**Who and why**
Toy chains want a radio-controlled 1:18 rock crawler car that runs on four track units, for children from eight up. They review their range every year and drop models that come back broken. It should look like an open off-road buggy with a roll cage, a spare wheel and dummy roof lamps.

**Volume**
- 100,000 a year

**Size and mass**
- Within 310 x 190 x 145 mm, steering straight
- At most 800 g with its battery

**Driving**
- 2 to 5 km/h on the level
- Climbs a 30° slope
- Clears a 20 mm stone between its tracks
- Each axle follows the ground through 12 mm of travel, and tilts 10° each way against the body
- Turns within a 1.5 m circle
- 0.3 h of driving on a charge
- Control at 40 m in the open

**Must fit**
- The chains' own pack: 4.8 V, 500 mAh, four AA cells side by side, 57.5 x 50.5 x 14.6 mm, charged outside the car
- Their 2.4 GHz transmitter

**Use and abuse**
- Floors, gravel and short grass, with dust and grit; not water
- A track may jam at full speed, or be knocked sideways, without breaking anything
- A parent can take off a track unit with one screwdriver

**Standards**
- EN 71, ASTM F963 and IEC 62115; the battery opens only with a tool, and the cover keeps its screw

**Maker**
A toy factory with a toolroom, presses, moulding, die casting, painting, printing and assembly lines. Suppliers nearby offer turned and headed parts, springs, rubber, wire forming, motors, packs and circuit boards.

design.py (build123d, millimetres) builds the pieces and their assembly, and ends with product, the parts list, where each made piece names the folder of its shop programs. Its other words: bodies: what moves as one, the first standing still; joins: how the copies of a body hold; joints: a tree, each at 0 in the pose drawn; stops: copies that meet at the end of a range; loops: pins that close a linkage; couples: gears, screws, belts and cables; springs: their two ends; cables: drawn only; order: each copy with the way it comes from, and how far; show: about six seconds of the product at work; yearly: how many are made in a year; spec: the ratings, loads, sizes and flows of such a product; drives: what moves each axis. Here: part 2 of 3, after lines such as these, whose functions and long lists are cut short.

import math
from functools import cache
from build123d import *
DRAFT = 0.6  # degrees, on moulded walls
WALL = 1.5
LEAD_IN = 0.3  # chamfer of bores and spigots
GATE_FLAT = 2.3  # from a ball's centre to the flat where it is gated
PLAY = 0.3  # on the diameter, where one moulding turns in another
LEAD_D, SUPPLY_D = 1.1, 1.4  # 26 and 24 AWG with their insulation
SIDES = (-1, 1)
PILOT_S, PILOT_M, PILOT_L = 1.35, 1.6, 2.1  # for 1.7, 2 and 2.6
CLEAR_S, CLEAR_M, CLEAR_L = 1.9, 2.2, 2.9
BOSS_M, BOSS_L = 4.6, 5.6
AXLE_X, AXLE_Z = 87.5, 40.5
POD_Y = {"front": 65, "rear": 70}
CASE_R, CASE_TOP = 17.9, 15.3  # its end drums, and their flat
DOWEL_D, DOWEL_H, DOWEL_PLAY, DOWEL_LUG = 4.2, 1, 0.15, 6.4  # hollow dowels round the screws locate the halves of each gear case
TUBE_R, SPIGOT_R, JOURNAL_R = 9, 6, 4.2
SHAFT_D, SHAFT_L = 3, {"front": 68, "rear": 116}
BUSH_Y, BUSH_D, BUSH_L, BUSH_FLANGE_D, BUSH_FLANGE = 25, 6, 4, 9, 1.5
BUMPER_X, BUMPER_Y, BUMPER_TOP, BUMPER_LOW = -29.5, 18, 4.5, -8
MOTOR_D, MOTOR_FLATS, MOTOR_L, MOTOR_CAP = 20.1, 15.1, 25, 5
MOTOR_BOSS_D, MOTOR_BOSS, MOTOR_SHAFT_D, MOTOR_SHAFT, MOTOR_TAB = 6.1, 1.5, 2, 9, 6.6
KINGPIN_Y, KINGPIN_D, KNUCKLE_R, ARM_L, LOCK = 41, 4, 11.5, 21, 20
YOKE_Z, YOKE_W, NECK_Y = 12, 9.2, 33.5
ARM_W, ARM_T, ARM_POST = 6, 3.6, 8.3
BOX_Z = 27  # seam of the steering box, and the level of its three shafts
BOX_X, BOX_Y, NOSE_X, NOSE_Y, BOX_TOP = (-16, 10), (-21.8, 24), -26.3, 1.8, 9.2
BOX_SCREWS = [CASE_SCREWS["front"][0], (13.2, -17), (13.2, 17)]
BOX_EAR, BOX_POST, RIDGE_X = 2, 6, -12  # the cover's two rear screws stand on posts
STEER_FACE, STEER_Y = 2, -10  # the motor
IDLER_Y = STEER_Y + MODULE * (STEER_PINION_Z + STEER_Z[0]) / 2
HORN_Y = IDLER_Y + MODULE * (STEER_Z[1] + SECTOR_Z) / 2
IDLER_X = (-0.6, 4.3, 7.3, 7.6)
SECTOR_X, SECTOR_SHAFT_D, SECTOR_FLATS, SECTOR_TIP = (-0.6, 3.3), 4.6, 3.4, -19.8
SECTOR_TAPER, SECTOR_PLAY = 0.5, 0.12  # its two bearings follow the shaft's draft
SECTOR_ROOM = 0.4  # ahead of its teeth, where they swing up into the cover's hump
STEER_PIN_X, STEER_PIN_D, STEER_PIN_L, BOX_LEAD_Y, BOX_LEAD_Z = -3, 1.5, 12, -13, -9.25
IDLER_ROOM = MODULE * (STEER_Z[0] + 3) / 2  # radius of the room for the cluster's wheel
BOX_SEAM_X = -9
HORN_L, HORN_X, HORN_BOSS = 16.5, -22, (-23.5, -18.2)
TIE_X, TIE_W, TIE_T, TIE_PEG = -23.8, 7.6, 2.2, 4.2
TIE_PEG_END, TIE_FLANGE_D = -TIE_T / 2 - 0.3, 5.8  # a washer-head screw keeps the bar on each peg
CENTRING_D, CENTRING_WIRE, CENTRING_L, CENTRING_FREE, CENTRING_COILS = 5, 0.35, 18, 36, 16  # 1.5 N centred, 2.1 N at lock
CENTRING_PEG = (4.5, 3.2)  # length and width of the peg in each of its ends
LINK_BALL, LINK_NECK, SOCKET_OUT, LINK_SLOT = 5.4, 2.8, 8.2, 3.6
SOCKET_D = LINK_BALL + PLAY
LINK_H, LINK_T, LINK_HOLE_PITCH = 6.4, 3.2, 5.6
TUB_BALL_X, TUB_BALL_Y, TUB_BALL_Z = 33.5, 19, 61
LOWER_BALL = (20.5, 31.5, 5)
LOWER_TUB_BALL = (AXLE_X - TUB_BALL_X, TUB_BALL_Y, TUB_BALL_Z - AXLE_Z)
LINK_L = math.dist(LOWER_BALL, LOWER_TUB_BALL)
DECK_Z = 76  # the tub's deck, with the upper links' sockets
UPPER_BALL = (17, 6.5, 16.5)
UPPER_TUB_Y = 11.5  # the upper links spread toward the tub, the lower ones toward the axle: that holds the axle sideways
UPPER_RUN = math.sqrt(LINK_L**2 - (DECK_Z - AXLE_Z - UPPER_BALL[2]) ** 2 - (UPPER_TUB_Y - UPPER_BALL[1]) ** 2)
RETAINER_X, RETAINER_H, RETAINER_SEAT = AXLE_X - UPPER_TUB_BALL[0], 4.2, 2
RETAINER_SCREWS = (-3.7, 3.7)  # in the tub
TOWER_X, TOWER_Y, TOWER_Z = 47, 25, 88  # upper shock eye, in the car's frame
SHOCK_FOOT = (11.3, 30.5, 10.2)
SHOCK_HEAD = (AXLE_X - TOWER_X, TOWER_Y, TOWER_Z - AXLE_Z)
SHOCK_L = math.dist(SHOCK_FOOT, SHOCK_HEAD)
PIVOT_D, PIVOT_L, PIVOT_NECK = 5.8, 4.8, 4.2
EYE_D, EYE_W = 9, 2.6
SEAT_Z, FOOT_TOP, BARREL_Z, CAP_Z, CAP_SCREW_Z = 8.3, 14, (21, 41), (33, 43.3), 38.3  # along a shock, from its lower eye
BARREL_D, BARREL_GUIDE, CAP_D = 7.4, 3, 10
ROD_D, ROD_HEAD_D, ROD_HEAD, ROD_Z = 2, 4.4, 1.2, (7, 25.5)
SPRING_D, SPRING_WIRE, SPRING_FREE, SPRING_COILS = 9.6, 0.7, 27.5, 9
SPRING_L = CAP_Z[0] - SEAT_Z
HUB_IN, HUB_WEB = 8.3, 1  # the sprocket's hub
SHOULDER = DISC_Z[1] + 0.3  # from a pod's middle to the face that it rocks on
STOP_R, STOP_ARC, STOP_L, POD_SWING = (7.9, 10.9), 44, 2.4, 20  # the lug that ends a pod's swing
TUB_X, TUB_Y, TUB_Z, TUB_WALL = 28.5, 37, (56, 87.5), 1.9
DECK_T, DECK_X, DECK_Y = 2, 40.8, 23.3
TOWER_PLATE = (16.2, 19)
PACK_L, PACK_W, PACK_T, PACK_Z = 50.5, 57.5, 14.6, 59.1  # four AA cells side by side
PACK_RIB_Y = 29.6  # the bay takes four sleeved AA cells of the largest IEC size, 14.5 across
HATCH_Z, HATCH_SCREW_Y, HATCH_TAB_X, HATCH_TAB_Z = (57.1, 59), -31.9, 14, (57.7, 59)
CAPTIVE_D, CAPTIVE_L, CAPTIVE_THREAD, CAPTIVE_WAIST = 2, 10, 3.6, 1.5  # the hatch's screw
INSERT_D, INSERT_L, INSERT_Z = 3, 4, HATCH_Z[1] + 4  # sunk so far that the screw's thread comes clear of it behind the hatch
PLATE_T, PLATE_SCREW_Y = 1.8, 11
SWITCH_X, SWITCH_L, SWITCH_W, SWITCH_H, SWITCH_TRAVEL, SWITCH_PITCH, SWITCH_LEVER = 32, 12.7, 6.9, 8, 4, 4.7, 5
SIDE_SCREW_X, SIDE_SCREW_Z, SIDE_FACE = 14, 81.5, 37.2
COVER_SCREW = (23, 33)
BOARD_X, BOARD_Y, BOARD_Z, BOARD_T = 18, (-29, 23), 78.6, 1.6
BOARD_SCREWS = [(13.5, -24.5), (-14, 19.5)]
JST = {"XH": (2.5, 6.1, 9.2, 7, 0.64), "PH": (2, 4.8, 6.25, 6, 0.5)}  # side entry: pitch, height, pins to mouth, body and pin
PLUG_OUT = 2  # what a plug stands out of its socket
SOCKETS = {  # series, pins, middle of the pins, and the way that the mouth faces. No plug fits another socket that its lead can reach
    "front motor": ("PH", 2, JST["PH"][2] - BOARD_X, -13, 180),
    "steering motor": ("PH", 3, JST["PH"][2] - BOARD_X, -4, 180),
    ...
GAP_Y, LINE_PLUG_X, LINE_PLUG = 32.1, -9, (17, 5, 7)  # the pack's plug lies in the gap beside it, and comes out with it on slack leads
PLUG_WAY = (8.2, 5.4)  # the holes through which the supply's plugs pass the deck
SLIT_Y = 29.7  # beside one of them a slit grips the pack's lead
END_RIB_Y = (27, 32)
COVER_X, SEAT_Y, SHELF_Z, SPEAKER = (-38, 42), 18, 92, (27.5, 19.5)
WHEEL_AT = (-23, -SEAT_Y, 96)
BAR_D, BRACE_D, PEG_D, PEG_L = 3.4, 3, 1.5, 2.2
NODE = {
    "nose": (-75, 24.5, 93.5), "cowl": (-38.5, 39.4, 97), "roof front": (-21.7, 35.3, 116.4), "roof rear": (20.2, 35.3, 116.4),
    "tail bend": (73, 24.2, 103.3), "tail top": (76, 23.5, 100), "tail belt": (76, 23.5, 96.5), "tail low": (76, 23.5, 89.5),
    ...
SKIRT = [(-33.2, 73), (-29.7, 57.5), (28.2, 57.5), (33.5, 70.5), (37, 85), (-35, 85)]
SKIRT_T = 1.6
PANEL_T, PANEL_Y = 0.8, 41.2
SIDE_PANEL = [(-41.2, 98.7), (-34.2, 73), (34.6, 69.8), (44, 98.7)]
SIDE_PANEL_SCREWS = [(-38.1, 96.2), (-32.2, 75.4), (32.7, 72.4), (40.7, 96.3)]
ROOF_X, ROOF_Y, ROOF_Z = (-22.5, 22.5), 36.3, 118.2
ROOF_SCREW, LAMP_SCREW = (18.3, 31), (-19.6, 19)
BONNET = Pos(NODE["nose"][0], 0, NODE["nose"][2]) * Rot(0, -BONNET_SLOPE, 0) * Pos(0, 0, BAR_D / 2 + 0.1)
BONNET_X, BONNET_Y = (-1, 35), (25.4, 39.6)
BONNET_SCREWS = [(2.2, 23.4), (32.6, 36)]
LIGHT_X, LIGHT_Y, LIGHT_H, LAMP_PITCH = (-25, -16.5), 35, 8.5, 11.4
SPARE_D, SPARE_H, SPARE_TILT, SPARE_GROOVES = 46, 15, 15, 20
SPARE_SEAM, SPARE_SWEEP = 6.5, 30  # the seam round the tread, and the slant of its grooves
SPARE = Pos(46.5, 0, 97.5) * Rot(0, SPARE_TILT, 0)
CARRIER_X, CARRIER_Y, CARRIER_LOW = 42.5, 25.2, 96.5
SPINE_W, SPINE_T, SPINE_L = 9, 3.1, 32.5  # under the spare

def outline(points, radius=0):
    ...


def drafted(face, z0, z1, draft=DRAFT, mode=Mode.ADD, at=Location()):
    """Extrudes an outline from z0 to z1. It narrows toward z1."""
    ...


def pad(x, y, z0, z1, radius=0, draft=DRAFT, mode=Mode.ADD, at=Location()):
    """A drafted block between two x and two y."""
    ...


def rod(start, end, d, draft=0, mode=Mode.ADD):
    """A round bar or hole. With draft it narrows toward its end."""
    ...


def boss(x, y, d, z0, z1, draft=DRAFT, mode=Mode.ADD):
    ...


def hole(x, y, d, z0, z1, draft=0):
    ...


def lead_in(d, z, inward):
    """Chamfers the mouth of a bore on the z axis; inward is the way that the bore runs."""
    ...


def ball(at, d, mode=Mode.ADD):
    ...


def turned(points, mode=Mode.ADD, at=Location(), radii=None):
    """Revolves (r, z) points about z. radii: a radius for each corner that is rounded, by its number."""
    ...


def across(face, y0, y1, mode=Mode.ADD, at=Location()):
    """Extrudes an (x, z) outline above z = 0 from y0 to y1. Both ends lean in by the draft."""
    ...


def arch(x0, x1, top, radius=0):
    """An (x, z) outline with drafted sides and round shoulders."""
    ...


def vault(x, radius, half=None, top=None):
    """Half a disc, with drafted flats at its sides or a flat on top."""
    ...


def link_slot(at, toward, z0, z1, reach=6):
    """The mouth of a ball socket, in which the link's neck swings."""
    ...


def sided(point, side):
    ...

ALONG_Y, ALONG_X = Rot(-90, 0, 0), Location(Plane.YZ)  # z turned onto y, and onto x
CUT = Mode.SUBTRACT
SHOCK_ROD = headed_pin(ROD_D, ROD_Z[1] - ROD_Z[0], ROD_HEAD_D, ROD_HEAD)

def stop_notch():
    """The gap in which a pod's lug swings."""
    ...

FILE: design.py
# ---- Steering

@cache
def make_knuckle(side):
    """About its kingpin; the pod hangs toward y times side."""
    face, end = POD_Y["front"] - SHOULDER - KINGPIN_Y, POD_Y["front"] - HUB_IN - 0.3 - KINGPIN_Y
    with BuildPart() as knuckle:
        turned([(KNUCKLE_R - 1.7, -3.6), (KNUCKLE_R - 0.05, -3.6), (KNUCKLE_R, 0), (KNUCKLE_R - 0.11, face), (SPIGOT_R + 0.03, face), (SPIGOT_R - 0.03, end - LEAD_IN), (SPIGOT_R - LEAD_IN, end),
                (JOURNAL_R + PLAY / 2, end), (JOURNAL_R + PLAY / 2 + 0.1, 6.2), (KNUCKLE_R - 1.8, 6.2)], at=ALONG_Y)
        drafted(stop_notch(), face, face - STOP_L, 0, CUT, Rot(0, 180, 0) * ALONG_Y)
        for way in SIDES:
            boss(0, 0, 6.4, way * (KNUCKLE_R - 1.2), way * (YOKE_Z - 0.2), 0)
            boss(0, 0, KINGPIN_D, way * KNUCKLE_R, way * (CASE_TOP - 2 * LEAD_IN), 0)
            boss(0, 0, KINGPIN_D, way * (CASE_TOP - 2 * LEAD_IN), way * (CASE_TOP - LEAD_IN), 45)
        pad((-ARM_L, 1.6 - KNUCKLE_R), (-ARM_W / 2, ARM_W / 2), TIE_T / 2 + 0.3, TIE_T / 2 + 0.3 + ARM_T, draft=0)
        boss(-ARM_L, 0, ARM_W + 0.3, TIE_T / 2 + 0.2, ARM_POST, 0)
        boss(-ARM_L, 0, TIE_PEG, TIE_T, TIE_PEG_END, 0)
        hole(-ARM_L, 0, PILOT_L, ARM_POST, ARM_POST - 5.7)
        hole(-ARM_L, 0, PILOT_M, ARM_POST, TIE_PEG_END)
        if side < 0:
            mirror(about=Plane.XZ, mode=Mode.REPLACE)
    return knuckle.part


TIE_STOP_Y = BUMPER_Y + ARM_L * math.sin(math.radians(LOCK))


@cache
def make_tie_bar():
    with BuildSketch() as plan:
        with Locations((TIE_X, 0)):
            RectangleRounded(TIE_W, 2 * TIE_STOP_Y + 6, 1)
            Rectangle(CENTRING_D + 0.2, CENTRING_L, mode=CUT)  # the centring spring's window
        for side in SIDES:  # pegs keep the spring in it
            (long, wide), end = CENTRING_PEG, CENTRING_L / 2
            peg = [(wide / 2, end), (wide / 2, end - long + 1.2), (wide / 4, end - long)]
            add(outline([(TIE_X + side * x, side * y) for x, y in peg + [(-x, y) for x, y in peg[::-1]]]))
        for side in SIDES:
            Polygon((TIE_X - 2.2, side * TIE_STOP_Y), (TIE_X + 2.2, side * TIE_STOP_Y), (2.2 - ARM_L, side * KINGPIN_Y), (-2.2 - ARM_L, side * KINGPIN_Y), align=None)
            with Locations((-ARM_L, side * KINGPIN_Y)):
                Circle(TIE_W / 2)
                Circle((TIE_PEG + PLAY) / 2, mode=CUT)
    with BuildPart() as bar:
        extrude(plan.sketch, TIE_T / 2, both=True)
        for side in SIDES:  # stops against the bumper
            pad((TIE_X - 3, TIE_X + 3), (side * TIE_STOP_Y, side * (TIE_STOP_Y + 1.6)), 0, -TIE_T / 2 - 1.5, draft=0)
            slant = math.degrees(math.atan2(-ARM_L - TIE_X, KINGPIN_Y - TIE_STOP_Y))
            pad((-1.1, 1.1), (side * 4.5, side * 10.5), TIE_T / 2, TIE_T / 2 - 0.6, 0.4, 10, CUT, Pos(TIE_X, side * TIE_STOP_Y) * Rot(0, 0, -side * slant))  # a pocket in each arm
    return bar.part


UNDER = Location(Plane((0, 0, 0), x_dir=(0, 1, 0), z_dir=(0, 0, -1)))  # x along the axle, y along the car, z down


def box_plan(inset):
    (x0, x1), (y0, y1) = BOX_X, BOX_Y
    points = [(NOSE_X + inset, y0 + inset), (x1 - inset * 1.45, y0 + inset), (x1 - inset * 1.45, y1 - inset), (x0 + inset, y1 - inset), (x0 + inset, NOSE_Y - inset), (NOSE_X + inset, NOSE_Y - inset)]
    return outline(points, 0.6 if inset else 1.4)


def box_ears(z):
    for x, y in BOX_SCREWS:
        high = BOX_POST if x > 0 and z > 0 else z
        boss(x, y, DOWEL_LUG + 0.1, 0, high)
        pad((BOX_X[1] - 1, x) if x > 0 else (x - 2.6, x + 2.6), (y - 2.6, y + 2.6) if x > 0 else (y, BOX_Y[0] + 1), 0, high)


def box_seats(way, deep):
    """Ribs with the seats of motor, pin and sector; way: 1 in the cover, -1 in the base."""
    back = STEER_FACE - MOTOR_L
    pad((STEER_FACE + 0.15, STEER_FACE + 1.6), (BOX_Y[0] + 1, STEER_Y + 5), 0, way * deep, draft=-DRAFT)
    pad((NOSE_X + 1, back - 0.2), (STEER_Y - 4.4, STEER_Y + 4.4), 0, way * deep, draft=-DRAFT)
    pad((STEER_PIN_X - 1.2, SECTOR_X[0] - 0.2), (STEER_Y + MOTOR_D / 2 + 0.3, BOX_Y[1] - 1), 0, way * deep, draft=-DRAFT)
    rod((back - MOTOR_BOSS - 0.2, STEER_Y, 0), (STEER_FACE + 3, STEER_Y, 0), MOTOR_BOSS_D + 0.1, mode=CUT)
    rod((STEER_FACE, STEER_Y, 0), (STEER_FACE + MOTOR_SHAFT + 0.7, STEER_Y, 0), MOTOR_SHAFT_D + 0.5, mode=CUT)
    rod((STEER_PIN_X - 0.1, IDLER_Y, 0), (STEER_PIN_X + STEER_PIN_L + 0.1, IDLER_Y, 0), STEER_PIN_D, mode=CUT)
    rod((SECTOR_X[0], HORN_Y, 0), (BOX_X[0] - 1, HORN_Y, 0), SECTOR_SHAFT_D + 0.2 + SECTOR_PLAY, SECTOR_TAPER, CUT)
    for x, y in BOX_SCREWS:
        hole(x, y, CLEAR_L, 0, way * BOX_POST, DRAFT)
        hole(x, y, DOWEL_D + DOWEL_PLAY, 0, DOWEL_H if way > 0 else -BOX_EAR)


def nose_cap(way):
    """The round cap over the motor's end, and the blister over the tip of its shaft."""
    tip = STEER_FACE + MOTOR_SHAFT + 1.7
    cap = Pos(NOSE_X, STEER_Y) * outline([(0.2, 0), (0.2, 7.2), (-0.7, 6), (-0.9, 0)])
    blister = Pos(0, STEER_Y) * outline([(BOX_X[1] - 1, 0), (tip, 0), (tip - 0.1, 1.6), (tip - 0.8, 2.3), (BOX_X[1] - 1, 2.3)])
    for section in (cap, blister):
        add(Solid.revolve(section, 180, Axis((0, STEER_Y, 0), (way, 0, 0))))


def box_seam(height):
    """The groove between the box's front and its body."""
    with BuildPart() as groove:
        pad((BOX_SEAM_X - 0.3, BOX_SEAM_X + 0.3), (BOX_Y[0] + 5, BOX_Y[1] + 1), 0, 2 * height, draft=0)
        drafted(box_plan(0.3), 0, height - math.copysign(0.3, height), mode=CUT)
    return groove.part


@cache
def base_skin():
    with BuildPart() as skin:
        drafted(box_plan(0), 0, CASE_TOP - BOX_Z)
        add(box_seam(CASE_TOP - BOX_Z), mode=CUT)
        across(vault(IDLER_Y, IDLER_ROOM + 1.3), IDLER_X[1] - 1.7, IDLER_X[2] + 1.7, at=UNDER)  # a closed sump under the cluster
        box_ears(-BOX_EAR)
        nose_cap(-1)
    return skin.part


@cache
def make_steering_base():
    floor = BOX_Z - CASE_TOP - WALL
    with BuildPart() as base:
        add(base_skin())
        drafted(box_plan(WALL), 0, -floor, mode=CUT)
        pad((-4, STEER_FACE + 1), (STEER_Y + 2, STEER_Y + 3.5), -floor, -MOTOR_FLATS / 2 - 0.1, draft=0)
        box_seats(-1, floor + 0.5)
        across(vault(IDLER_Y, IDLER_ROOM), IDLER_X[1] - 0.45, IDLER_X[2] + 0.4, CUT, UNDER)
        pad((STEER_FACE - 1, BOX_X[1] + 0.05), (BOX_LEAD_Y - LEAD_D - 0.15, BOX_LEAD_Y + LEAD_D + 0.15), 0, BOX_LEAD_Z - LEAD_D / 2, mode=CUT)  # the motor's leads
    return base.part


def nose_shoulders(inset, mode):
    """The corners between the cover's square plan and the motor's round can, ahead of the ridge."""
    with BuildSketch() as corners:
        with Locations((STEER_Y, 0)):
            Rectangle(MOTOR_D + 6, 2 * (BOX_TOP - inset) + 1)
            Circle(MOTOR_D / 2 + 2.1 - inset, mode=CUT)
        Rectangle(100, 20, align=(Align.CENTER, Align.MAX), mode=CUT)
    left, right = corners.faces().sort_by(Axis.X)
    drafted(left, NOSE_X - 1, RIDGE_X + inset, 0, mode, ALONG_X)
    drafted(right, NOSE_X - 1, BOX_X[0] + inset, 0, mode, ALONG_X)


@cache
def cover_skin():
    with BuildPart() as skin:
        drafted(box_plan(0), 0, BOX_TOP)
        fillet(skin.faces().sort_by(Axis.Z)[-1].edges(), 1)
        nose_shoulders(0, CUT)
        add(box_seam(BOX_TOP), mode=CUT)
        across(vault(IDLER_Y, IDLER_ROOM + 1.2, 9.4), -8, 8.5, at=Rot(0, 0, 90))  # hump over the cluster
        across(vault(IDLER_Y, 14.2, 10.2), 0.2 - BOX_X[1], -7.6, at=Rot(0, 0, 90))
        pad((RIDGE_X + 0.3, BOX_X[1] - 0.6), (BOX_Y[0] + 0.6, BOX_Y[0] + 4.8), BOX_TOP - 2, BOX_TOP + 3.2, 1)  # ridge
        pad((RIDGE_X + 0.1, RIDGE_X + 5.5), (BOX_Y[0] + 0.3, BOX_Y[0] + 5.1), BOX_TOP - 2, BOX_TOP + 3.6, 1)  # its head
        pad((-6, 5), (BOX_Y[0] - 0.7, BOX_Y[0] + 1), 0, BOX_TOP + 1)
        for x in (-4.8, 0.1):  # two windows in the pad on the left
            pad((x, x + 3.7), (BOX_Y[0] - 1, BOX_Y[0] - 0.1), BOX_TOP + 1.5, BOX_TOP - 3, mode=CUT)
        for k in (-1, 0, 1):  # notches in the nose's top edge
            pad((NOSE_X - 1, NOSE_X + 1), (STEER_Y + 5 * k - 1.2, STEER_Y + 5 * k + 1.2), BOX_TOP + 1, BOX_TOP - 1.1, mode=CUT)
        boss(RIDGE_X - 4, BOX_Y[0] + 2.1, 3.2, 4.5, 7.6)  # ring on the shoulder
        hole(RIDGE_X - 4, BOX_Y[0] + 2.1, 1.8, 8, 7.1)
        pad((BOX_X[0] + 0.6, -8.5), (BOX_Y[1] - 4.6, BOX_Y[1] - 0.6), BOX_TOP - 2, BOX_TOP + 0.9, 1)
        box_ears(BOX_EAR)
        nose_cap(1)
    return skin.part


@cache
def make_steering_cover():
    with BuildPart() as room:
        drafted(box_plan(WALL), 0, BOX_TOP - WALL)
        nose_shoulders(WALL, CUT)
    with BuildPart() as cover:
        add(cover_skin())
        add(room.part, mode=CUT)
        box_seats(1, BOX_TOP - 1)
        for y0, y1 in ((-7.75, SECTOR_ROOM - SECTOR_X[0]), (-STEER_PIN_X + 1.6, 7)):
            across(vault(IDLER_Y, IDLER_ROOM, 8.7), y0, y1, CUT, Rot(0, 0, 90))
        across(vault(IDLER_Y, IDLER_ROOM), -7.75, 0.4 - IDLER_X[1], CUT, Rot(0, 0, 90))
        pad((RIDGE_X + 2, STEER_FACE - 0.5), (BOX_Y[0] + 1.9, BOX_Y[0] + 3.5), BOX_TOP - 2, BOX_TOP + 1.8, mode=CUT)
        pad((BOX_X[1] - 2.1, BOX_X[1] - 0.1), (BOX_LEAD_Y - LEAD_D, BOX_LEAD_Y + LEAD_D), 0, BOX_LEAD_Z + LEAD_D / 2)  # shuts the base's slot and grips the leads
    return cover.part


@cache
def make_horn():
    """z points to the rear along the sector's shaft, and the arm hangs toward -y."""
    front, back = HORN_X - 1.5, BOX_X[0] - 0.3
    with BuildSketch() as socket:
        Circle(SECTOR_SHAFT_D / 2 + 0.05)
        Rectangle(SECTOR_FLATS + 0.15, 6, mode=Mode.INTERSECT)
    with BuildPart() as horn:
        for z in (front, back):
            boss(0, 0, 8, HORN_X, z)
        drafted(outline([(-3.6, 0), (-2.6, -HORN_L), (2.6, -HORN_L), (3.6, 0)]), HORN_X, HORN_X + 2.8, 0)
        for z in HORN_BOSS:
            boss(0, -HORN_L, BOSS_L + 0.2, HORN_X, z)
        hole(0, -HORN_L, PILOT_L, *HORN_BOSS)
        drafted(socket.face(), SECTOR_TIP + 2.9, SECTOR_TIP, 0, CUT)
        hole(0, 0, SECTOR_SHAFT_D + 0.1, back, SECTOR_TIP + 2.9)
        lead_in(SECTOR_SHAFT_D + 0.1, back, -1)
        hole(0, 0, CLEAR_M, front, SECTOR_TIP)
        hole(0, 0, 4.6, front, SECTOR_TIP - 1.3)
    return horn.part


DRAG_INNER = (HORN_BOSS[0] - PIVOT_L / 2, HORN_Y, BOX_Z - HORN_L)
DRAG_OUTER = (-ARM_L, KINGPIN_Y, ARM_POST + PIVOT_L / 2)
DRAG_L = math.dist(DRAG_INNER, DRAG_OUTER)


def horn_angle(lock):
    """The horn's angle that turns the knuckles so far."""
    x, y = -ARM_L * math.cos(math.radians(lock)), KINGPIN_Y - ARM_L * math.sin(math.radians(lock))
    dy, dz, rod_l = y - HORN_Y, BOX_Z - DRAG_OUTER[2], math.sqrt(DRAG_L**2 - (x - DRAG_INNER[0]) ** 2)
    reach = math.hypot(dy, dz)
    return math.degrees(math.atan2(dy, dz) - math.acos((HORN_L**2 + reach**2 - rod_l**2) / (2 * HORN_L * reach)))


def eye(at):
    """A ring that tilts on a pivot ball; its axis is z."""
    turned([(0, -EYE_W / 2), (EYE_D / 2, -EYE_W / 2), (EYE_D / 2 + 0.05, 0), (EYE_D / 2, EYE_W / 2), (0, EYE_W / 2)], at=at, radii={1: 0.9, 3: 0.9})


def eye_bore(at):
    """Widest in the middle, so that the ball snaps in."""
    r, lip = PIVOT_D / 2 + 0.11, PIVOT_D / 2 - 0.05
    with Locations(at):
        Sphere(r, mode=CUT)
        Cylinder(lip, EYE_W + 2, mode=CUT)


@cache
def make_drag_link():
    with BuildPart() as link:
        pad((3.6, DRAG_L - 3.6), (-1.3, 1.3), -1.3, 1.3, draft=0)
        pad((6, DRAG_L - 6), (-2.4, 2.4), -1.3, 1.3, 1, 0)
        for x in ((7, DRAG_L / 2 - 0.5), (DRAG_L / 2 + 0.5, DRAG_L - 7)):
            for way in SIDES:
                pad(x, (-1.3, 1.3), way * 1.3, way * 0.55, 0.4, 5, CUT)
        for at in (Rot(90, 0, 0), Pos(DRAG_L, 0, 0)):
            eye(at)
            eye_bore(at)
        rod((0, 0, 0), (0, -EYE_W, 0), PIVOT_D + 0.24, mode=CUT)  # the upright eye has one lip; the screw's head keeps it on
    return link.part


@cache
def make_pivot_ball():
    with BuildPart() as pivot:
        Sphere(PIVOT_D / 2)
        Box(PIVOT_D + 1, PIVOT_D + 1, PIVOT_L - 0.2, mode=Mode.INTERSECT)
        Cylinder(PIVOT_NECK / 2, PIVOT_L)
        Cylinder(2.7 / 2, PIVOT_L, mode=CUT)
    return pivot.part


# ---- Suspension

@cache
def make_upper_link():
    neck = LINK_NECK / 2
    with BuildPart() as link:
        turned([(0, 0), (neck, 0), (neck, 4.6), (1.7, 7), (1.7, LINK_L - 7), (neck, LINK_L - 4.6), (neck, LINK_L), (0, LINK_L)], at=ALONG_X)
        for x in (0, LINK_L):
            ball((x, 0, 0), LINK_BALL)
        rod((LINK_L + GATE_FLAT, 0, 0), (LINK_L + LINK_BALL, 0, 0), LINK_BALL, mode=CUT)
    return link.part


@cache
def make_lower_link():
    neck, shoulder = 4.6, 9.5
    side = [(neck, 1.5), (shoulder, LINK_H / 2), (LINK_L - shoulder, LINK_H / 2), (LINK_L - neck, 1.5)]
    with BuildPart() as link:
        for way in SIDES:
            drafted(outline([(x, -y) for x, y in side] + side[::-1]), 0, way * LINK_T / 2, 12)
        rod((0, 0, 0), (LINK_L, 0, 0), LINK_NECK)
        for x in (0, LINK_L):
            ball((x, 0, 0), LINK_BALL)
        with Locations((LINK_L / 2, 0)), GridLocations(LINK_HOLE_PITCH, 0, 4, 1):
            Cylinder(1.1, LINK_H, mode=CUT)
    return link.part


def retainer(y, far_y, screws):
    """A row of rings: the outer two hold the upper links' balls, the others take screws. The links leave toward +x and far_y."""
    with BuildPart() as rings:
        for at in (-y, *screws, y):
            boss(0, at, SOCKET_OUT, 0, RETAINER_H)
        for side in SIDES:
            ball((0, side * y, 0), SOCKET_D, CUT)
            hole(0, side * y, 4, RETAINER_H, 1)
            link_slot((0, side * y), (UPPER_RUN, side * far_y), RETAINER_H, 0)
        for at in screws:
            hole(0, at, 4.1, RETAINER_H, RETAINER_SEAT)
            hole(0, at, CLEAR_M, 0, RETAINER_SEAT)
    return rings.part


@cache
def make_ball_retainer():
    return retainer(UPPER_BALL[1], UPPER_TUB_Y, [0])


@cache
def make_tub_retainer():
    return retainer(UPPER_TUB_Y, UPPER_BALL[1], RETAINER_SCREWS)


TUB_SOCKETS = [((TUB_BALL_X, side * TUB_BALL_Y), (AXLE_X - LOWER_BALL[0], side * LOWER_BALL[1])) for side in SIDES]  # and where each link leads


@cache
def make_link_plate():
    """Shuts the lower links' balls in under the tub; the switch's lever passes through it."""
    with BuildPart() as plate:
        pad((TUB_X + 0.2, TUB_BALL_X + SOCKET_OUT / 2 - 0.2), (-TUB_BALL_Y, TUB_BALL_Y), 0, -PLATE_T, 1, 0)
        for (x, y), toward in TUB_SOCKETS:
            with Locations((x, y)):
                Sphere(SOCKET_OUT / 2, arc_size2=0, align=(Align.CENTER, Align.CENTER, Align.MAX))
            ball((x, y, 0), SOCKET_D, CUT)
            link_slot((x, y), toward, 0, -4.5)
            hole(TUB_BALL_X, math.copysign(PLATE_SCREW_Y, y), CLEAR_L, 0, -PLATE_T)
        pad((SWITCH_X - 2, SWITCH_X + 2), (-4.5, 4.5), 0, -PLATE_T, draft=0, mode=CUT)
    return plate.part


@cache
def make_shock_foot():
    with BuildPart() as foot:
        turned([(0, 3.6), (1.6, 3.6), (2.6, SEAT_Z - 1.9), (SPRING_D / 2 + 0.1, SEAT_Z - 0.9), (SPRING_D / 2 + 0.1, SEAT_Z), (BARREL_D / 2 + 0.1, SEAT_Z), (BARREL_D / 2, FOOT_TOP), (0, FOOT_TOP)])
        eye(ALONG_Y)
        eye_bore(ALONG_Y)
        hole(0, 0, ROD_D - 0.06, FOOT_TOP, ROD_Z[0])
        lead_in(ROD_D, FOOT_TOP, -1)
    return foot.part


@cache
def make_shock_rod():
    with BuildPart() as piston:
        turned(SHOCK_ROD)
    return piston.part


@cache
def make_shock_barrel():
    z0, z1 = BARREL_Z
    with BuildPart() as barrel:
        boss(0, 0, BARREL_D + 0.1, CAP_Z[0], z0)
        boss(0, 0, BARREL_D + 0.1, CAP_Z[0], z1)
        hole(0, 0, ROD_HEAD_D + 0.5, z1, z0 + BARREL_GUIDE, 0.5)
        hole(0, 0, ROD_D + 0.15, z0, z1)
        rod((0, -CAP_D, CAP_SCREW_Z), (0, CAP_D, CAP_SCREW_Z), PILOT_S, mode=CUT)
    return barrel.part


CAP_SCREW_Y = CAP_D / 2 + 0.3


@cache
def make_shock_cap():
    z0, z1 = CAP_Z
    with BuildPart() as cap:
        turned([(0, z0), (CAP_D / 2, z0), (CAP_D / 2, z1 - 1.2), (2.6, z1), (1.6, SHOCK_L - 3.6), (0, SHOCK_L - 3.6)])
        pad((-2.2, 2.2), (z0 + 0.4, z1 - 1.6), -3.9, -CAP_SCREW_Y, 1, at=Rot(90, 0, 0))  # the flat under the screw
        eye(Pos(0, 0, SHOCK_L) * ALONG_Y)
        eye_bore(Pos(0, 0, SHOCK_L) * ALONG_Y)
        hole(0, 0, BARREL_D + 0.2, z0, BARREL_Z[1], DRAFT)
        rod((0, -CAP_D, CAP_SCREW_Z), (0, CAP_D, CAP_SCREW_Z), PILOT_S, mode=CUT)  # the screw crosses both walls of cap and barrel
    return cap.part


def coil(d, wire, length):
    """The room that a coil spring fills at its fitted length."""
    with BuildPart() as spring:
        boss(0, 0, d, 0, length, 0)
        hole(0, 0, d - 2 * wire, 0, length)
    return spring.part


@cache
def make_shock_spring():
    return coil(SPRING_D, SPRING_WIRE, SPRING_L)


@cache
def make_centring_spring():
    return coil(CENTRING_D, CENTRING_WIRE, CENTRING_L)


# ---- Tub and interior

def lead_slots():
    """Where leads pass the tub's end walls, as (end, y, half width, floor, roof). Tongues on the interior shut the slots and grip the motors' leads."""
    level = BOARD_Z + BOARD_T + JST["PH"][1] / 2
    slots = [(math.copysign(1, x), y, LEAD_D + 0.1, level - LEAD_D / 2, level + LEAD_D / 2) for series, _, x, y, _ in SOCKETS.values() if series == "PH"]
    return [*slots, (1, SOCKETS["switch"][3], SUPPLY_D + 0.2, level - 1.4, level + 1.2)]

@cache
def make_tub():
    """The battery bay hangs under the deck, the board's room and the shock towers stand on it."""
    (low, top), under = TUB_Z, DECK_Z - DECK_T
    room = ((TUB_WALL - TUB_X, TUB_X - TUB_WALL), (TUB_WALL - TUB_Y, TUB_Y - TUB_WALL))
    with BuildSketch() as tower:
        Polygon((TUB_X - 1, 0), (TOWER_X + 4.2, 0), (TOWER_X + 4.02, TOWER_Z - DECK_Z), (TOWER_X, TOWER_Z - DECK_Z), (TOWER_X - 3.5, top - DECK_Z - 0.3), (TUB_X - 1, top - DECK_Z - 0.3), align=None)
        with Locations((TOWER_X, TOWER_Z - DECK_Z)):
            Circle(4)
    with BuildPart() as end:  # both ends are alike
        pad((TUB_X - 1, DECK_X), (-DECK_Y, DECK_Y), DECK_Z, under, 0.8, 0)
        pad((TUB_X - 1, TUB_BALL_X + 3.8), (-TUB_BALL_Y + 2, TUB_BALL_Y - 2), DECK_Z, TUB_BALL_Z)
        for side in SIDES:
            pad((DECK_X - 1, TOWER_X + 4.4), (side * (TOWER_PLATE[0] - 0.3), side * (TOWER_PLATE[1] + 0.3)), DECK_Z, under, draft=0)
            across(tower.face(), side * TOWER_PLATE[0], side * TOWER_PLATE[1], at=Pos(0, 0, DECK_Z))
            rod((TOWER_X, side * (TOWER_PLATE[1] - 1), TOWER_Z), (TOWER_X, side * (TOWER_Y - PIVOT_L / 2), TOWER_Z), BOSS_L + 0.3, DRAFT)
            rod((TOWER_X, side * (TOWER_PLATE[0] - 1), TOWER_Z), (TOWER_X, side * TOWER_Y, TOWER_Z), PILOT_L, mode=CUT)
            boss(RETAINER_X, side * UPPER_TUB_Y, SOCKET_OUT, DECK_Z, DECK_Z - 4.2)
            for y in END_RIB_Y:  # ribs down the end wall
                for z in (low + 0.5, top - 0.5):
                    pad((TUB_X - 1, TUB_X + 1.6), (side * (y - 0.9), side * (y + 0.9)), DECK_Z, z)
        for y in RETAINER_SCREWS:
            boss(RETAINER_X, y, BOSS_M, DECK_Z, TUB_BALL_Z + SWITCH_H + 0.5)
            hole(RETAINER_X, y, PILOT_M, DECK_Z, DECK_Z - 5, DRAFT)
        for (x, y), toward in TUB_SOCKETS:
            side = math.copysign(1, y)
            boss(x, y, SOCKET_OUT + 0.3, DECK_Z, TUB_BALL_Z)
            hole(x, y, 4, TUB_BALL_Z, under, DRAFT)
            ball((x, y, TUB_BALL_Z), SOCKET_D, CUT)
            link_slot((x, y), toward, TUB_BALL_Z, TUB_BALL_Z + 2.6)
            hole(x, side * PLATE_SCREW_Y, PILOT_L + 0.05, TUB_BALL_Z, under - 1.5, DRAFT)
            pad((TUB_X + 0.1, x - 2.3), (side * (SWITCH_L / 2 + 1.5), side * (TUB_BALL_Y - 3.4)), TUB_BALL_Z, under, mode=CUT)
            ball((RETAINER_X, side * UPPER_TUB_Y, DECK_Z), SOCKET_D, CUT)
            link_slot((RETAINER_X, side * UPPER_TUB_Y), (RETAINER_X + UPPER_RUN, side * UPPER_BALL[1]), DECK_Z, DECK_Z - 5)
        pad((SWITCH_X - SWITCH_W / 2 - 0.15, SWITCH_X + SWITCH_W / 2 + 0.15), (-SWITCH_L / 2 - 0.15, SWITCH_L / 2 + 0.15), TUB_BALL_Z, TUB_BALL_Z + SWITCH_H + 0.1, mode=CUT)
        pad((TUB_X + 0.2, TUB_X + 0.2 + PLUG_WAY[1]), (-5.7, 5.7), TUB_BALL_Z + 1, DECK_Z, mode=CUT)  # the switch's pins, leads and plug
    with BuildPart() as tub:
        for z in (low, top):
            pad((-TUB_X, TUB_X), (-TUB_Y, TUB_Y), DECK_Z, z, 2.5)
        add(end.part)
        add(end.part, rotation=(0, 0, 180))
        pad(*room, top, DECK_Z, 1, mode=CUT)
        pad(*room, low, under, 1, mode=CUT)
        for sx in SIDES:
            for sy in SIDES:
                boss(sx * COVER_SCREW[0], sy * COVER_SCREW[1], BOSS_M + 0.6, DECK_Z, top)
                hole(sx * COVER_SCREW[0], sy * COVER_SCREW[1], PILOT_M + 0.05, top, DECK_Z + 2, DRAFT)
                pad((sx * SIDE_SCREW_X - 2.7, sx * SIDE_SCREW_X + 2.7), (sy * 31, sy * (TUB_Y - 1)), DECK_Z, SIDE_SCREW_Z + 2.7)
                rod((sx * SIDE_SCREW_X, sy * (TUB_Y - 1), SIDE_SCREW_Z), (sx * SIDE_SCREW_X, sy * SIDE_FACE, SIDE_SCREW_Z), 7)
                rod((sx * SIDE_SCREW_X, sy * 29, SIDE_SCREW_Z), (sx * SIDE_SCREW_X, sy * (TUB_Y + 1), SIDE_SCREW_Z), PILOT_L, mode=CUT)
                pad((sx * 23.5, sx * 24.9), (sy * PACK_RIB_Y, sy * (TUB_Y - 1)), under, HATCH_Z[1])  # ribs that centre the pack
            pad((sx * HATCH_TAB_X - 3.3, sx * HATCH_TAB_X + 3.3), (TUB_Y - 3, TUB_Y + 1), HATCH_TAB_Z[0] - 0.15, HATCH_TAB_Z[1] + 0.15, draft=0, mode=CUT)
        boss(0, HATCH_SCREW_Y, 2 * INSERT_D, under, HATCH_Z[1])
        pad((-2.2, 2.2), (HATCH_SCREW_Y, 1 - TUB_Y), under, HATCH_Z[1])
        hole(0, HATCH_SCREW_Y, INSERT_D + 0.4, HATCH_Z[1], INSERT_Z, DRAFT)
        hole(0, HATCH_SCREW_Y, INSERT_D, INSERT_Z, INSERT_Z + INSERT_L)
        hole(0, HATCH_SCREW_Y, INSERT_D - 0.4, INSERT_Z + INSERT_L, under, DRAFT)
        for x, y in BOARD_SCREWS:
            boss(x, y, BOSS_M, DECK_Z, BOARD_Z)
            hole(x, y, PILOT_M + 0.05, BOARD_Z, under, DRAFT)
        for x, y in ((-14, -22), (14, 19)):
            boss(x, y, 2.4, DECK_Z, BOARD_Z)
        x, reach = LINE_PLUG_X, LINE_PLUG[0] / 2 + 0.2  # a notched rib keeps the pack's plug
        pad((x - reach - 1.2, x + reach + 1.2), (GAP_Y - 0.7, GAP_Y + 0.7), under, HATCH_Z[1] + 5.2)
        pad((x - reach, x + reach), (GAP_Y - 1, GAP_Y + 1), HATCH_Z[1] + 5, HATCH_Z[1] + LINE_PLUG[2] + 0.1, draft=0, mode=CUT)
        slit = SOCKETS["battery"][2]
        pad((slit - SUPPLY_D - PLUG_WAY[0], slit - SUPPLY_D), (SLIT_Y - SUPPLY_D / 2, SLIT_Y - SUPPLY_D / 2 + PLUG_WAY[1]), DECK_Z, under, 0, 0, CUT)  # the pack's lead
        pad((slit - 2 * SUPPLY_D, slit + SUPPLY_D), (SLIT_Y - SUPPLY_D / 2, SLIT_Y + SUPPLY_D / 2), DECK_Z, under, 0, 0, CUT)
        for wall, y, half, floor, _ in lead_slots():
            pad((wall * (TUB_X + 1), wall * (TUB_X - 3)), (y - half - 0.05, y + half + 0.05), top, floor, mode=CUT)
    return tub.part


@cache
def make_hatch():
    """Hooks in by two tabs, and is held by one screw, which stays in it."""
    x, y = TUB_X - TUB_WALL - 0.3, TUB_Y - TUB_WALL - 0.2
    with BuildPart() as hatch:
        pad((-x, x), (1 - y, y), *HATCH_Z, 1.2, 0)
        for side in SIDES:
            pad((side * HATCH_TAB_X - 3, side * HATCH_TAB_X + 3), (y - 1, y + 1.2), *HATCH_TAB_Z, draft=0)
        for k in range(3):  # grip ribs
            pad((-8, 8), (-22 + 3 * k, -21 + 3 * k), HATCH_Z[0], HATCH_Z[0] - 0.6, draft=10)
        hole(0, HATCH_SCREW_Y, CAPTIVE_WAIST + 0.2, *HATCH_Z)  # the thread is driven through once, and the waist then floats here
    return hatch.part


def interior_shape(inset):
    """Dash, tunnel, seats and shelf, standing on z = 0; with an inset, the room under them."""
    i, shelf = inset, SHELF_Z - TUB_Z[1]
    with BuildPart() as shape:
        across(arch(COVER_X[0] + 0.5 + i, -28 - i, 7 - i, 3 - i), i - 34, 34 - i)
        across(arch(-SEAT_Y - 7.5 + i, -SEAT_Y + 7.5 - i, 11.5 - i, 6.5 - i), 27.5 + i, 35.5 - i, at=Rot(0, 0, 90))
        across(arch(i - 5, 5 - i, 6.3 - i, 2.5 - i), i - 12, 30, at=Rot(0, 0, 90))
        pad((8 + i, COVER_X[1] - 0.5 - i), (i - 30.3, 30.3 - i), 0, shelf - i, 2.5 - i)
        for side in SIDES:
            y = side * SEAT_Y
            pad((i - 15.5, 4), (y - 10 + i, y + 10 - i), 0, 4.5 - i, 3.5 - i, 4)
            back = outline([(-3 + i, 0), (11.7 - i, 0), (10.5 - i, 19 - i), (4.5 + i * 0.85, 19 - i)])
            across(back, y - 9.5 + i, y + 9.5 - i)
            if not inset:
                for edge in SIDES:  # bolsters
                    rod((-13, y + edge * 7.6, 3.9), (0, y + edge * 7.6, 3.9), 3.4)
    return shape.part


@cache
def interior_skin():
    shelf = SHELF_Z - TUB_Z[1]
    with BuildPart() as skin:
        pad(COVER_X, (-TUB_Y, TUB_Y), 0, WALL, 2, 0)
        add(interior_shape(0))
        for side in SIDES:  # dummy loudspeakers
            at = Pos(*sided(SPEAKER, side))
            turned([(0, shelf + 0.6), (9.6, shelf + 0.6), (10, shelf), (10, shelf - 0.5), (3.4, shelf - 2.6), (0, shelf - 2.6)], at=at)
            turned([(0, shelf + 0.8), (3.1, shelf + 0.8), (3.4, shelf - 1.2), (8, shelf + 0.6), (8, shelf + 1.5), (0, shelf + 1.5)], CUT, at, {1: 2})
            with Locations(at * Pos(0, 0, shelf)), PolarLocations(6.3, 8):
                Cylinder(0.55, 1.3, mode=CUT)
        boss(*WHEEL_AT[:2], 5, 0, 2.6, 0)
    return skin.part


@cache
def make_interior():
    shelf = SHELF_Z - TUB_Z[1]
    with BuildPart() as room:
        add(interior_shape(WALL))
        for side in SIDES:
            turned([(0, shelf - 2.6), (3.4, shelf - 2.6), (10, shelf - 0.5), (0, shelf)], CUT, Pos(*sided(SPEAKER, side)))
    with BuildPart() as interior:
        add(interior_skin())
        add(room.part, mode=CUT)
        hole(*WHEEL_AT[:2], 2.1, 0, 3)
        wall = (TUB_X - TUB_WALL + 0.2, TUB_X - 0.4)
        pad(wall, (-29.5, 29.5), 0, shelf - WALL + 0.1, draft=-DRAFT)  # shuts the board's room under the shelf
        for end, y, half, _, roof in lead_slots():
            pad([end * x for x in wall], (y - half + 0.1, y + half - 0.1), 0, roof - TUB_Z[1])
        for sx in SIDES:
            for sy in SIDES:
                hole(sx * COVER_SCREW[0], sy * COVER_SCREW[1], CLEAR_M, 0, WALL)
    return interior.part


@cache
def make_steering_wheel():
    """Flat, with a peg at -y."""
    r = WHEEL_AT[2] - TUB_Z[1] - 2.6 - 0.7
    with BuildPart() as wheel:
        turned([(r - 0.8, -1.1), (r + 0.8, -1.1), (r + 0.8, 1.1), (r - 0.8, 1.1)], radii=dict.fromkeys(range(4), 0.7))
        Cylinder(1.8, 2.4)
        pad((-r, r), (-0.7, 0.7), -0.6, 0.6, draft=0)
        pad((-0.7, 0.7), (-r, 0), -0.5, 0.5, draft=0)
        rod((0, -r, 0), (0, TUB_Z[1] - WHEEL_AT[2], 0), 2)
    return wheel.part


# ---- Cage, panels and trim

RAILS = [("nose", "cowl", "roof front", "roof rear", "tail bend", "tail top", "tail foot"), ("cowl", "pillar foot", "belt end", "tail belt"), ("pillar foot", "roof rear")]
BRACES = [("nose", "chin", "knee", "shin", "front low"), ("rear low", "tail low"), ("cowl", "front low", "sill front", "sill rear", "rear low", "belt end")]


def between(a, b, x):
    """The point at that x on the bar between two nodes."""
    p, q = Vector(NODE[a]), Vector(NODE[b])
    return tuple(p + (q - p) * ((x - p.X) / (q.X - p.X)))


STRUT = (between("nose", "cowl", -58.7), between("chin", "knee", -57.5))
CARRIER_TOP = between("roof rear", "tail bend", CARRIER_X)
PEGS = [between("nose", "cowl", NODE["cowl"][0] + 0.01), NODE["roof front"], CARRIER_TOP, NODE["tail belt"], NODE["tail foot"]]
PEG_FACE = 2.9  # from a rail's middle to the face that a cross member butts on
CAGE_LUGS = [*[(BONNET, x, y, 3) for x, y in BONNET_SCREWS], (Pos(0, 0, ROOF_Z), *ROOF_SCREW, 5.2)]  # for the panels' screws, and their reach to the rail
LUG_DEEP, PANEL_BOSS = 5.6, 4.7


@cache
def make_cage_side(side):
    """Drawn as the right side. The two sides' half bars meet in the middle."""
    bars = [(NODE[a], NODE[b], d) for runs, d in ((RAILS, BAR_D), (BRACES, BRACE_D)) for run in runs for a, b in zip(run, run[1:])]
    with BuildPart() as cage:
        for name, at in NODE.items():
            ball(at, BAR_D + 0.16 if any(name in run for run in RAILS) or name.startswith("tail") else BRACE_D + 0.16)
        for a, b, d in [*bars, (*STRUT, BRACE_D - 0.3)]:
            rod(a, b, d)
        drafted(outline(SKIRT, 2), -SIDE_FACE, -SIDE_FACE - SKIRT_T, 0, at=Rot(90, 0, 0))
        for x, y, z in (NODE["nose"], NODE["roof rear"]):
            rod((x, y, z), (x, 0, z), BAR_D - 0.1, 0.5)
        for x, z in SIDE_PANEL_SCREWS:
            rod((x, PANEL_Y - PANEL_BOSS, z), (x, PANEL_Y, z), 3.8)
        ball(CARRIER_TOP, BAR_D + 0.2)
        for x, y, z in PEGS:
            rod((x, y, z), (x, y - PEG_FACE, z), BAR_D + 0.1)
        for at, x, y, reach in CAGE_LUGS:
            pad((x - 1.8, x + 1.8), (-LUG_DEEP, 0), -y - reach, 1.8 - y, at=at * Rot(90, 0, 0))
        for at, x, y, _ in CAGE_LUGS:
            with Locations(at):
                hole(x, y, PILOT_S, 1, 0.8 - LUG_DEEP)
        for x, z in SIDE_PANEL_SCREWS:
            rod((x, PANEL_Y, z), (x, PANEL_Y - PANEL_BOSS, z), PILOT_S, mode=CUT)
        for x, y, z in PEGS[1:]:
            rod((x, y - PEG_FACE, z), (x, y - PEG_FACE + PEG_L + 0.3, z), PEG_D + 0.05, mode=CUT)
        for way in SIDES:
            rod((way * SIDE_SCREW_X, SIDE_FACE, SIDE_SCREW_Z), (way * SIDE_SCREW_X, PANEL_Y, SIDE_SCREW_Z), CLEAR_L, mode=CUT)
        if side < 0:
            mirror(about=Plane.XZ, mode=Mode.REPLACE)
    return cage.part


def cross_bar(node, d, peg=True):
    x, y, z = node
    rod((x, PEG_FACE - y, z), (x, y - PEG_FACE, z), d)
    if peg:
        rod((x, PEG_FACE - PEG_L - y, z), (x, y - PEG_FACE + PEG_L, z), PEG_D)


@cache
def make_windscreen_frame():
    (x0, _, z0), (x1, _, z1) = NODE["cowl"], NODE["roof front"]
    with BuildPart() as frame:
        cross_bar(NODE["cowl"], BAR_D - 0.2, peg=False)
        cross_bar(NODE["roof front"], BAR_D)
        rod((x0, 0, z0), (x1, 0, z1), BAR_D - 0.4)
        for side in SIDES:  # ears for the light bar's screws
            x, y = sided(LAMP_SCREW, side)
            for z in (ROOF_Z, z1 - BAR_D / 2 - 0.3):
                boss(x, y, 5.6, z1, z, 0)
            hole(x, y, CLEAR_M, ROOF_Z, z1 - 3)
    return frame.part


@cache
def make_tail_frame():
    (x, y, top), low = NODE["tail belt"], NODE["tail foot"][2]
    with BuildPart() as frame:
        cross_bar(NODE["tail belt"], BAR_D - 0.2)
        cross_bar(NODE["tail foot"], BAR_D - 0.2)
        for side in SIDES:
            rod((x, side * 16, top), (x, side * 8, low), BRACE_D - 0.2)
    return frame.part


@cache
def make_spare_carrier():
    """In the spare's frame: a hoop that hangs between the rear rails, and a spine that bears on the shelf and on the tail's lower bar."""
    x, y, z = CARRIER_TOP
    own = lambda *point: (SPARE.inverse() * Pos(*point)).position
    with BuildPart() as carrier:
        for side in SIDES:
            top, low = own(x, side * (y - PEG_FACE - 1.7), z), own(x, side * CARRIER_Y, CARRIER_LOW)
            ball(low, BRACE_D + 0.16)
            rod(own(x, side * (y - PEG_FACE - 3.4), z), own(x, side * (y - PEG_FACE), z), BAR_D)
            rod(top, own(x, side * (y - PEG_FACE + PEG_L), z), PEG_D)
            rod(top, low, BRACE_D - 0.1)
        rod(own(x, -CARRIER_Y, CARRIER_LOW), low, BRACE_D)
        pad((-SPINE_W / 2, SPINE_W / 2), (0, -SPINE_T), low.X - 0.8, SPINE_L, 0, 0.5, at=ALONG_X)
        shelf = own(COVER_X[1] - 0.5, 0, SHELF_Z + 0.1)
        for side in SIDES:  # feet
            pad((low.X - 1.8, low.X + 1.7), (side * (SPINE_W / 2 + 0.5), side * (SPINE_W / 2 + 3)), low.Z, shelf.Z, draft=0)
        hole(0, 0, CLEAR_L, 0, -SPINE_T)
    return carrier.part


@cache
def spare_skin():
    r, h = SPARE_D / 2, SPARE_H
    slant = Pos(r - 1, 0) * Rot(0, 0, SPARE_SWEEP)
    with BuildPart() as groove:  # down over the shoulder, as far as the seam
        pad((-8, 3), (-0.45, 0.45), h + 1, SPARE_SEAM, at=slant)
        with BuildSketch(mode=Mode.PRIVATE) as floor:
            Polygon((-9, 0), (0.5, 0), (0.1, h - 1.2), (-9, h - 0.3), align=None)
            fillet(floor.vertices().sort_by_distance((0, h, 0))[0], 4.3)
        drafted(floor.face(), -1, 1, 0, CUT, slant * Rot(90, 0, 0))
    with BuildSketch() as windows:
        Circle(6.9)
        Circle(2.8, mode=CUT)
        with PolarLocations(4, 5):
            Rectangle(8, 2, mode=CUT)
    with BuildPart() as skin:
        turned([(0, 0), (r, 0), (r - 0.3, h - 0.6), (r - 9, h + 0.4), (10.4, h - 0.6), (0, h - 0.6)], radii={2: 4.5, 3: 6})
        with PolarLocations(0, SPARE_GROOVES):
            add(groove.part, mode=CUT)
        turned([(0, 0), (r + 0.2, 0), (r + 0.1, SPARE_SEAM + 0.1), (0, SPARE_SEAM + 0.1)])
        turned([(0, h - 1), (10, h - 1), (9.7, h), (0, h)])  # rim
        turned([(0, h - 1.2), (2, h - 1.2), (2.4, h - 1.9), (7.5, h - 1.4), (8.2, h + 0.1), (0, h + 0.1)], CUT)
        extrude(Plane.XY.offset(h) * windows.sketch, -3.6, mode=CUT)
        hole(0, 0, 1.6, h, h - 2.1)
    return skin.part


@cache
def make_spare_wheel():
    r, h = SPARE_D / 2, SPARE_H
    with BuildPart() as spare:
        add(spare_skin())
        turned([(2.8, 0), (r - 2.2, 0), (r - 2.5, h - 3.2), (r - 7.5, h - 1.5), (9.2, h - 2.4), (8.4, h - 5), (2.95, h - 5)], CUT, radii={2: 2})
        hole(0, 0, PILOT_L + 0.05, 0, h - 4.5, DRAFT)
    return spare.part


@cache
def light_skin():
    x0, x1 = LIGHT_X
    with BuildSketch() as side:
        Polygon((x0, 0), (x1, 0), (x1 - 0.6, LIGHT_H), (x0, LIGHT_H), align=None)
        fillet(side.vertices().sort_by_distance((x1, LIGHT_H, 0))[0], 5)
    with BuildPart() as skin:
        across(side.face(), -LIGHT_Y - 1, LIGHT_Y + 1)
        across(arch(-LIGHT_Y, LIGHT_Y, LIGHT_H + 0.1, 4), -x1 - 1, 1 - x0, Mode.INTERSECT, Rot(0, 0, 90))
    return skin.part


@cache
def make_light_bar():
    x0, x1 = LIGHT_X
    with BuildPart() as room:
        across(arch(x0 + 2.2, x1 - 1.6, LIGHT_H - 2.2, 2), 2.4 - LIGHT_Y, LIGHT_Y - 2.4)
        for side in SIDES:
            pad((x0, x1), (side * LAMP_SCREW[1] - 2.1, side * LAMP_SCREW[1] + 2.1), 0, LIGHT_H, draft=-DRAFT, mode=CUT)
    with BuildPart() as bar:
        add(light_skin())
        add(room.part, mode=CUT)
        for k in range(6):
            turned([(0, -0.1), (3.6, -0.1), (3.4, 0.3), (1.7, 1.1), (1.4, 0.4), (0, 0.2)], CUT, Pos(x0, (k - 2.5) * LAMP_PITCH, LIGHT_H / 2) * ALONG_X)
        for side in SIDES:
            hole(*sided(LAMP_SCREW, side), PILOT_M, 0, LIGHT_H - 2.5)
    return bar.part


def both_sides(points):
    return [sided(p, -1) for p in points] + list(points)[::-1]


PANEL_R = 1.2
PANELS = {  # outline, then holes as (x, y, d)
    "side": (SIDE_PANEL, [(x, z, CLEAR_S) for x, z in SIDE_PANEL_SCREWS]),
    "bonnet": (both_sides(list(zip(BONNET_X, BONNET_Y))), [(x, y, CLEAR_S) for x, y in both_sides(BONNET_SCREWS)]),
    "roof": (both_sides([(x, ROOF_Y) for x in ROOF_X]), both_sides([(*ROOF_SCREW, CLEAR_S), (*LAMP_SCREW, CLEAR_M)])),
}


@cache
def make_panel(name):
    corners, holes = PANELS[name]
    with BuildPart() as panel:
        with BuildSketch():
            add(outline(corners, PANEL_R))
            for x, y, d in holes:
                with Locations((x, y)):
                    Circle(d / 2, mode=CUT)
        extrude(amount=PANEL_T, dir=(0, 0, 1))
    return panel.part


# ---- Board and bought parts

def socket_place(name):
    _, _, x, y, heading = SOCKETS[name]
    return Pos(x, y, BOARD_Z + BOARD_T) * Rot(0, 0, heading)


def pin_row(series, pins):
    """Where a socket's pins stand across it, from the first on; the poles are on the outer two."""
    return [(k - (pins - 1) / 2) * JST[series][0] for k in range(pins)]


@cache
def make_board():
    with BuildPart() as board:
        pad((-BOARD_X, BOARD_X), BOARD_Y, 0, BOARD_T, draft=0)
        for x, y in BOARD_SCREWS:
            hole(x, y, CLEAR_M, 0, BOARD_T)
        for name, (series, pins, *_) in SOCKETS.items():
            for y in pin_row(series, pins):
                at = (socket_place(name) * Pos(0, y)).position
                hole(at.X, at.Y, 1.5 * JST[series][4], 0, BOARD_T)
    return board.part


@cache
def make_socket(series, pins):
    """JST side-entry socket: pins at x = 0, mouth toward +x."""
    pitch, high, mouth, body, pin = JST[series]
    half, bend = (pins + 1) * pitch / 2 - 0.05, (high + pin) / 2
    with BuildPart() as socket:
        pad((mouth - body, mouth), (-half, half), 0, high, draft=0)
        pad((mouth - body + 1.5, mouth), (0.8 - half, half - 0.8), 0.7, high - 0.7, draft=0, mode=CUT)
        for side in SIDES:
            pad((-2.7 * pin, mouth - body), (side * (half - 1.2), side * half), 0, bend, draft=0)
        for y in pin_row(series, pins):
            pad((-pin / 2, pin / 2), (y - pin / 2, y + pin / 2), -3.2, bend, draft=0)
            pad((0, mouth - body), (y - pin / 2, y + pin / 2), bend - pin, bend, draft=0)
    return socket.part


@cache
def make_plug(series, pins):
    """JST crimp housing, as it sits in its socket."""
    pitch, high, mouth, body, _ = JST[series]
    half = (pins + 1) * pitch / 2 - 0.05
    with BuildPart() as plug:
        pad((mouth - body + 1.5, mouth), (0.78 - half, half - 0.78), 0.7, high - 0.7, draft=0)
        pad((mouth, mouth + PLUG_OUT), (-half, half), 0.7, high - 0.7, draft=0)
    return plug.part


@cache
def make_line_plug():
    """A two-pole plug and socket in the pack's lead, mated."""
    length, wide, high = LINE_PLUG
    with BuildPart() as pair:
        Box(length - 5, wide, high)
        Box(length, wide - 1, high - 1.4)
    return pair.part


@cache
def make_pack():
    with BuildPart() as pack:
        with BuildSketch(Plane.YZ):
            SlotOverall(PACK_W, PACK_T)
        extrude(amount=PACK_L / 2, both=True)
        fillet(pack.edges().filter_by(Plane.YZ), 1)
    return pack.part


@cache
def make_switch():
    with BuildPart() as body:
        pad((-SWITCH_L / 2, SWITCH_L / 2), (-SWITCH_W / 2, SWITCH_W / 2), 0, SWITCH_H, draft=0)
        pad((-4.1, 4.1), (-1.6, 1.6), SWITCH_H - 1, SWITCH_H, draft=0, mode=CUT)
        with Locations((0, 0, -1.2)), GridLocations(SWITCH_PITCH, 0, 3, 1):
            Box(1.2, 0.4, 4)
    return body.part


@cache
def make_switch_lever():
    with BuildPart() as lever:
        pad((-SWITCH_TRAVEL / 2 - 2, 2 - SWITCH_TRAVEL / 2), (-1.5, 1.5), SWITCH_H - 0.95, SWITCH_H + SWITCH_LEVER, draft=0)
    return lever.part


@cache
def make_motor():
    """130 frame: the front face at z = 0, the flats toward y."""
    with BuildPart() as motor:
        for less, z0, z1 in ((0, 0, MOTOR_CAP - MOTOR_L), (1, MOTOR_CAP - MOTOR_L, -MOTOR_L)):
            with BuildSketch(Plane.XY.offset(z0)):
                Circle((MOTOR_D - less) / 2)
                Rectangle(MOTOR_D, MOTOR_FLATS - less, mode=Mode.INTERSECT)
            extrude(amount=z1 - z0)
        fillet(motor.faces().sort_by(Axis.Z)[-1].edges(), 0.9)
        boss(0, 0, MOTOR_BOSS_D, -MOTOR_L - MOTOR_BOSS, MOTOR_BOSS, 0)
        hole(0, 0, MOTOR_SHAFT_D + 0.04, MOTOR_BOSS, -2.6)
        for side in SIDES:  # terminals, bent over
            pad((side * MOTOR_TAB - 0.2, side * MOTOR_TAB + 0.2), (-1, 1), -MOTOR_L, -MOTOR_L - MOTOR_BOSS, draft=0)
    return motor.part


@cache
def make_motor_shaft():
    with BuildPart() as shaft:
        boss(0, 0, MOTOR_SHAFT_D, -2.5, MOTOR_SHAFT, 0)
        chamfer(shaft.edges().group_by(Axis.Z)[-1], 0.2)
    return shaft.part


@cache
def make_bush():
    with BuildPart() as bush:
        boss(0, 0, BUSH_D, BUSH_FLANGE - BUSH_L, 0, 0)
        boss(0, 0, BUSH_FLANGE_D, 0, BUSH_FLANGE, 0)
        hole(0, 0, SHAFT_D + 0.04, -BUSH_L, BUSH_L)
    return bush.part


@cache
def make_dowel(d, length):
    with BuildPart() as pin:
        boss(0, 0, d, 0, length, 0)
        chamfer(pin.edges().filter_by(GeomType.CIRCLE), d / 10)
    return pin.part


@cache
def make_insert():
    with BuildPart() as insert:
        boss(0, 0, INSERT_D, 0, -INSERT_L, 0)
        hole(0, 0, CAPTIVE_D, 0, -INSERT_L)
    return insert.part


def pan_head(d):
    r, high = 0.95 * d, 0.83 * d
    turned([(0, 0), (r, 0), (r, 0.48 * d), (0.64 * d, high), (0, high)])
    with PolarLocations(0, 2, angular_range=180):
        drafted(outline([(-0.5 * d, high + 0.1), (-0.15 * d, 0.3 * d), (0.15 * d, 0.3 * d), (0.5 * d, high + 0.1)]), -0.1 * d, 0.1 * d, 0, CUT, Rot(90, 0, 0))


@cache
def make_screw(d, length, flange=0):
    """Pan-head tapping screw with a cross recess; a washer head if it has a flange."""
    with BuildPart() as screw:
        turned([(0, -length), (0.1 * d, -length), (d / 2, 0.8 * d - length), (d / 2, 0), (0, 0)])
        if flange:
            boss(0, 0, flange, 0, 0.7, 0)
        pan_head(d)
    return screw.part


@cache
def make_captive_screw():
    """Pan-head machine screw, threaded only at the end of a waisted shank."""
    r, waist, start = CAPTIVE_D / 2, CAPTIVE_WAIST / 2, CAPTIVE_THREAD - CAPTIVE_L
    with BuildPart() as screw:
        turned([(0, -CAPTIVE_L), (waist, -CAPTIVE_L), (r, r - waist - CAPTIVE_L), (r, start), (waist, start), (waist, 0), (0, 0)])
        pan_head(CAPTIVE_D)
    return screw.part


# ---- Places

def frame(origin, z, x=None):
    """A place whose z points that way; x is made square to it."""
    z = Vector(z).normalized()
    return Location(Plane(origin, z_dir=z, x_dir=None if x is None else Vector(x) - z * z.dot(Vector(x))))


def spot(place, point=(0, 0, 0)):
    return [round(v, 4) for v in (place * Pos(*point)).position]


def way(place, direction=(0, 0, 1)):
    return [round(v, 5) for v in (place * Pos(*direction)).position - place.position]


def link_place(start, end):
    run = Vector(end) - Vector(start)
    return frame(start, run.cross(Vector(0, 0, 1)), run)


def shock_place(side):
    """z runs up the shock, and y points outward."""
    run = Vector(sided(SHOCK_HEAD, side)) - Vector(sided(SHOCK_FOOT, side))
    return frame(sided(SHOCK_FOOT, side), run, Vector(0, side, 0).cross(run))


AXLES = {"front": Pos(-AXLE_X, 0, AXLE_Z), "rear": Pos(AXLE_X, 0, AXLE_Z) * Rot(0, 0, 180)}
FRONT = AXLES["front"]
CORNERS = [(axle, side) for axle in AXLES for side in SIDES]  # front left, front right, rear right, rear left
OUTWARD = {side: Rot(0, 0, 90 + 90 * side) * Rot(90, 0, 0) for side in SIDES}
PODS = [AXLES[axle] * Pos(0, side * POD_Y[axle], 0) * OUTWARD[side] for axle, side in CORNERS]
SHOCKS = [AXLES[axle] * shock_place(side) for axle, side in CORNERS]
LOWER_LINKS = [AXLES[axle] * link_place(sided(LOWER_BALL, side), sided(LOWER_TUB_BALL, side)) for axle, side in CORNERS]
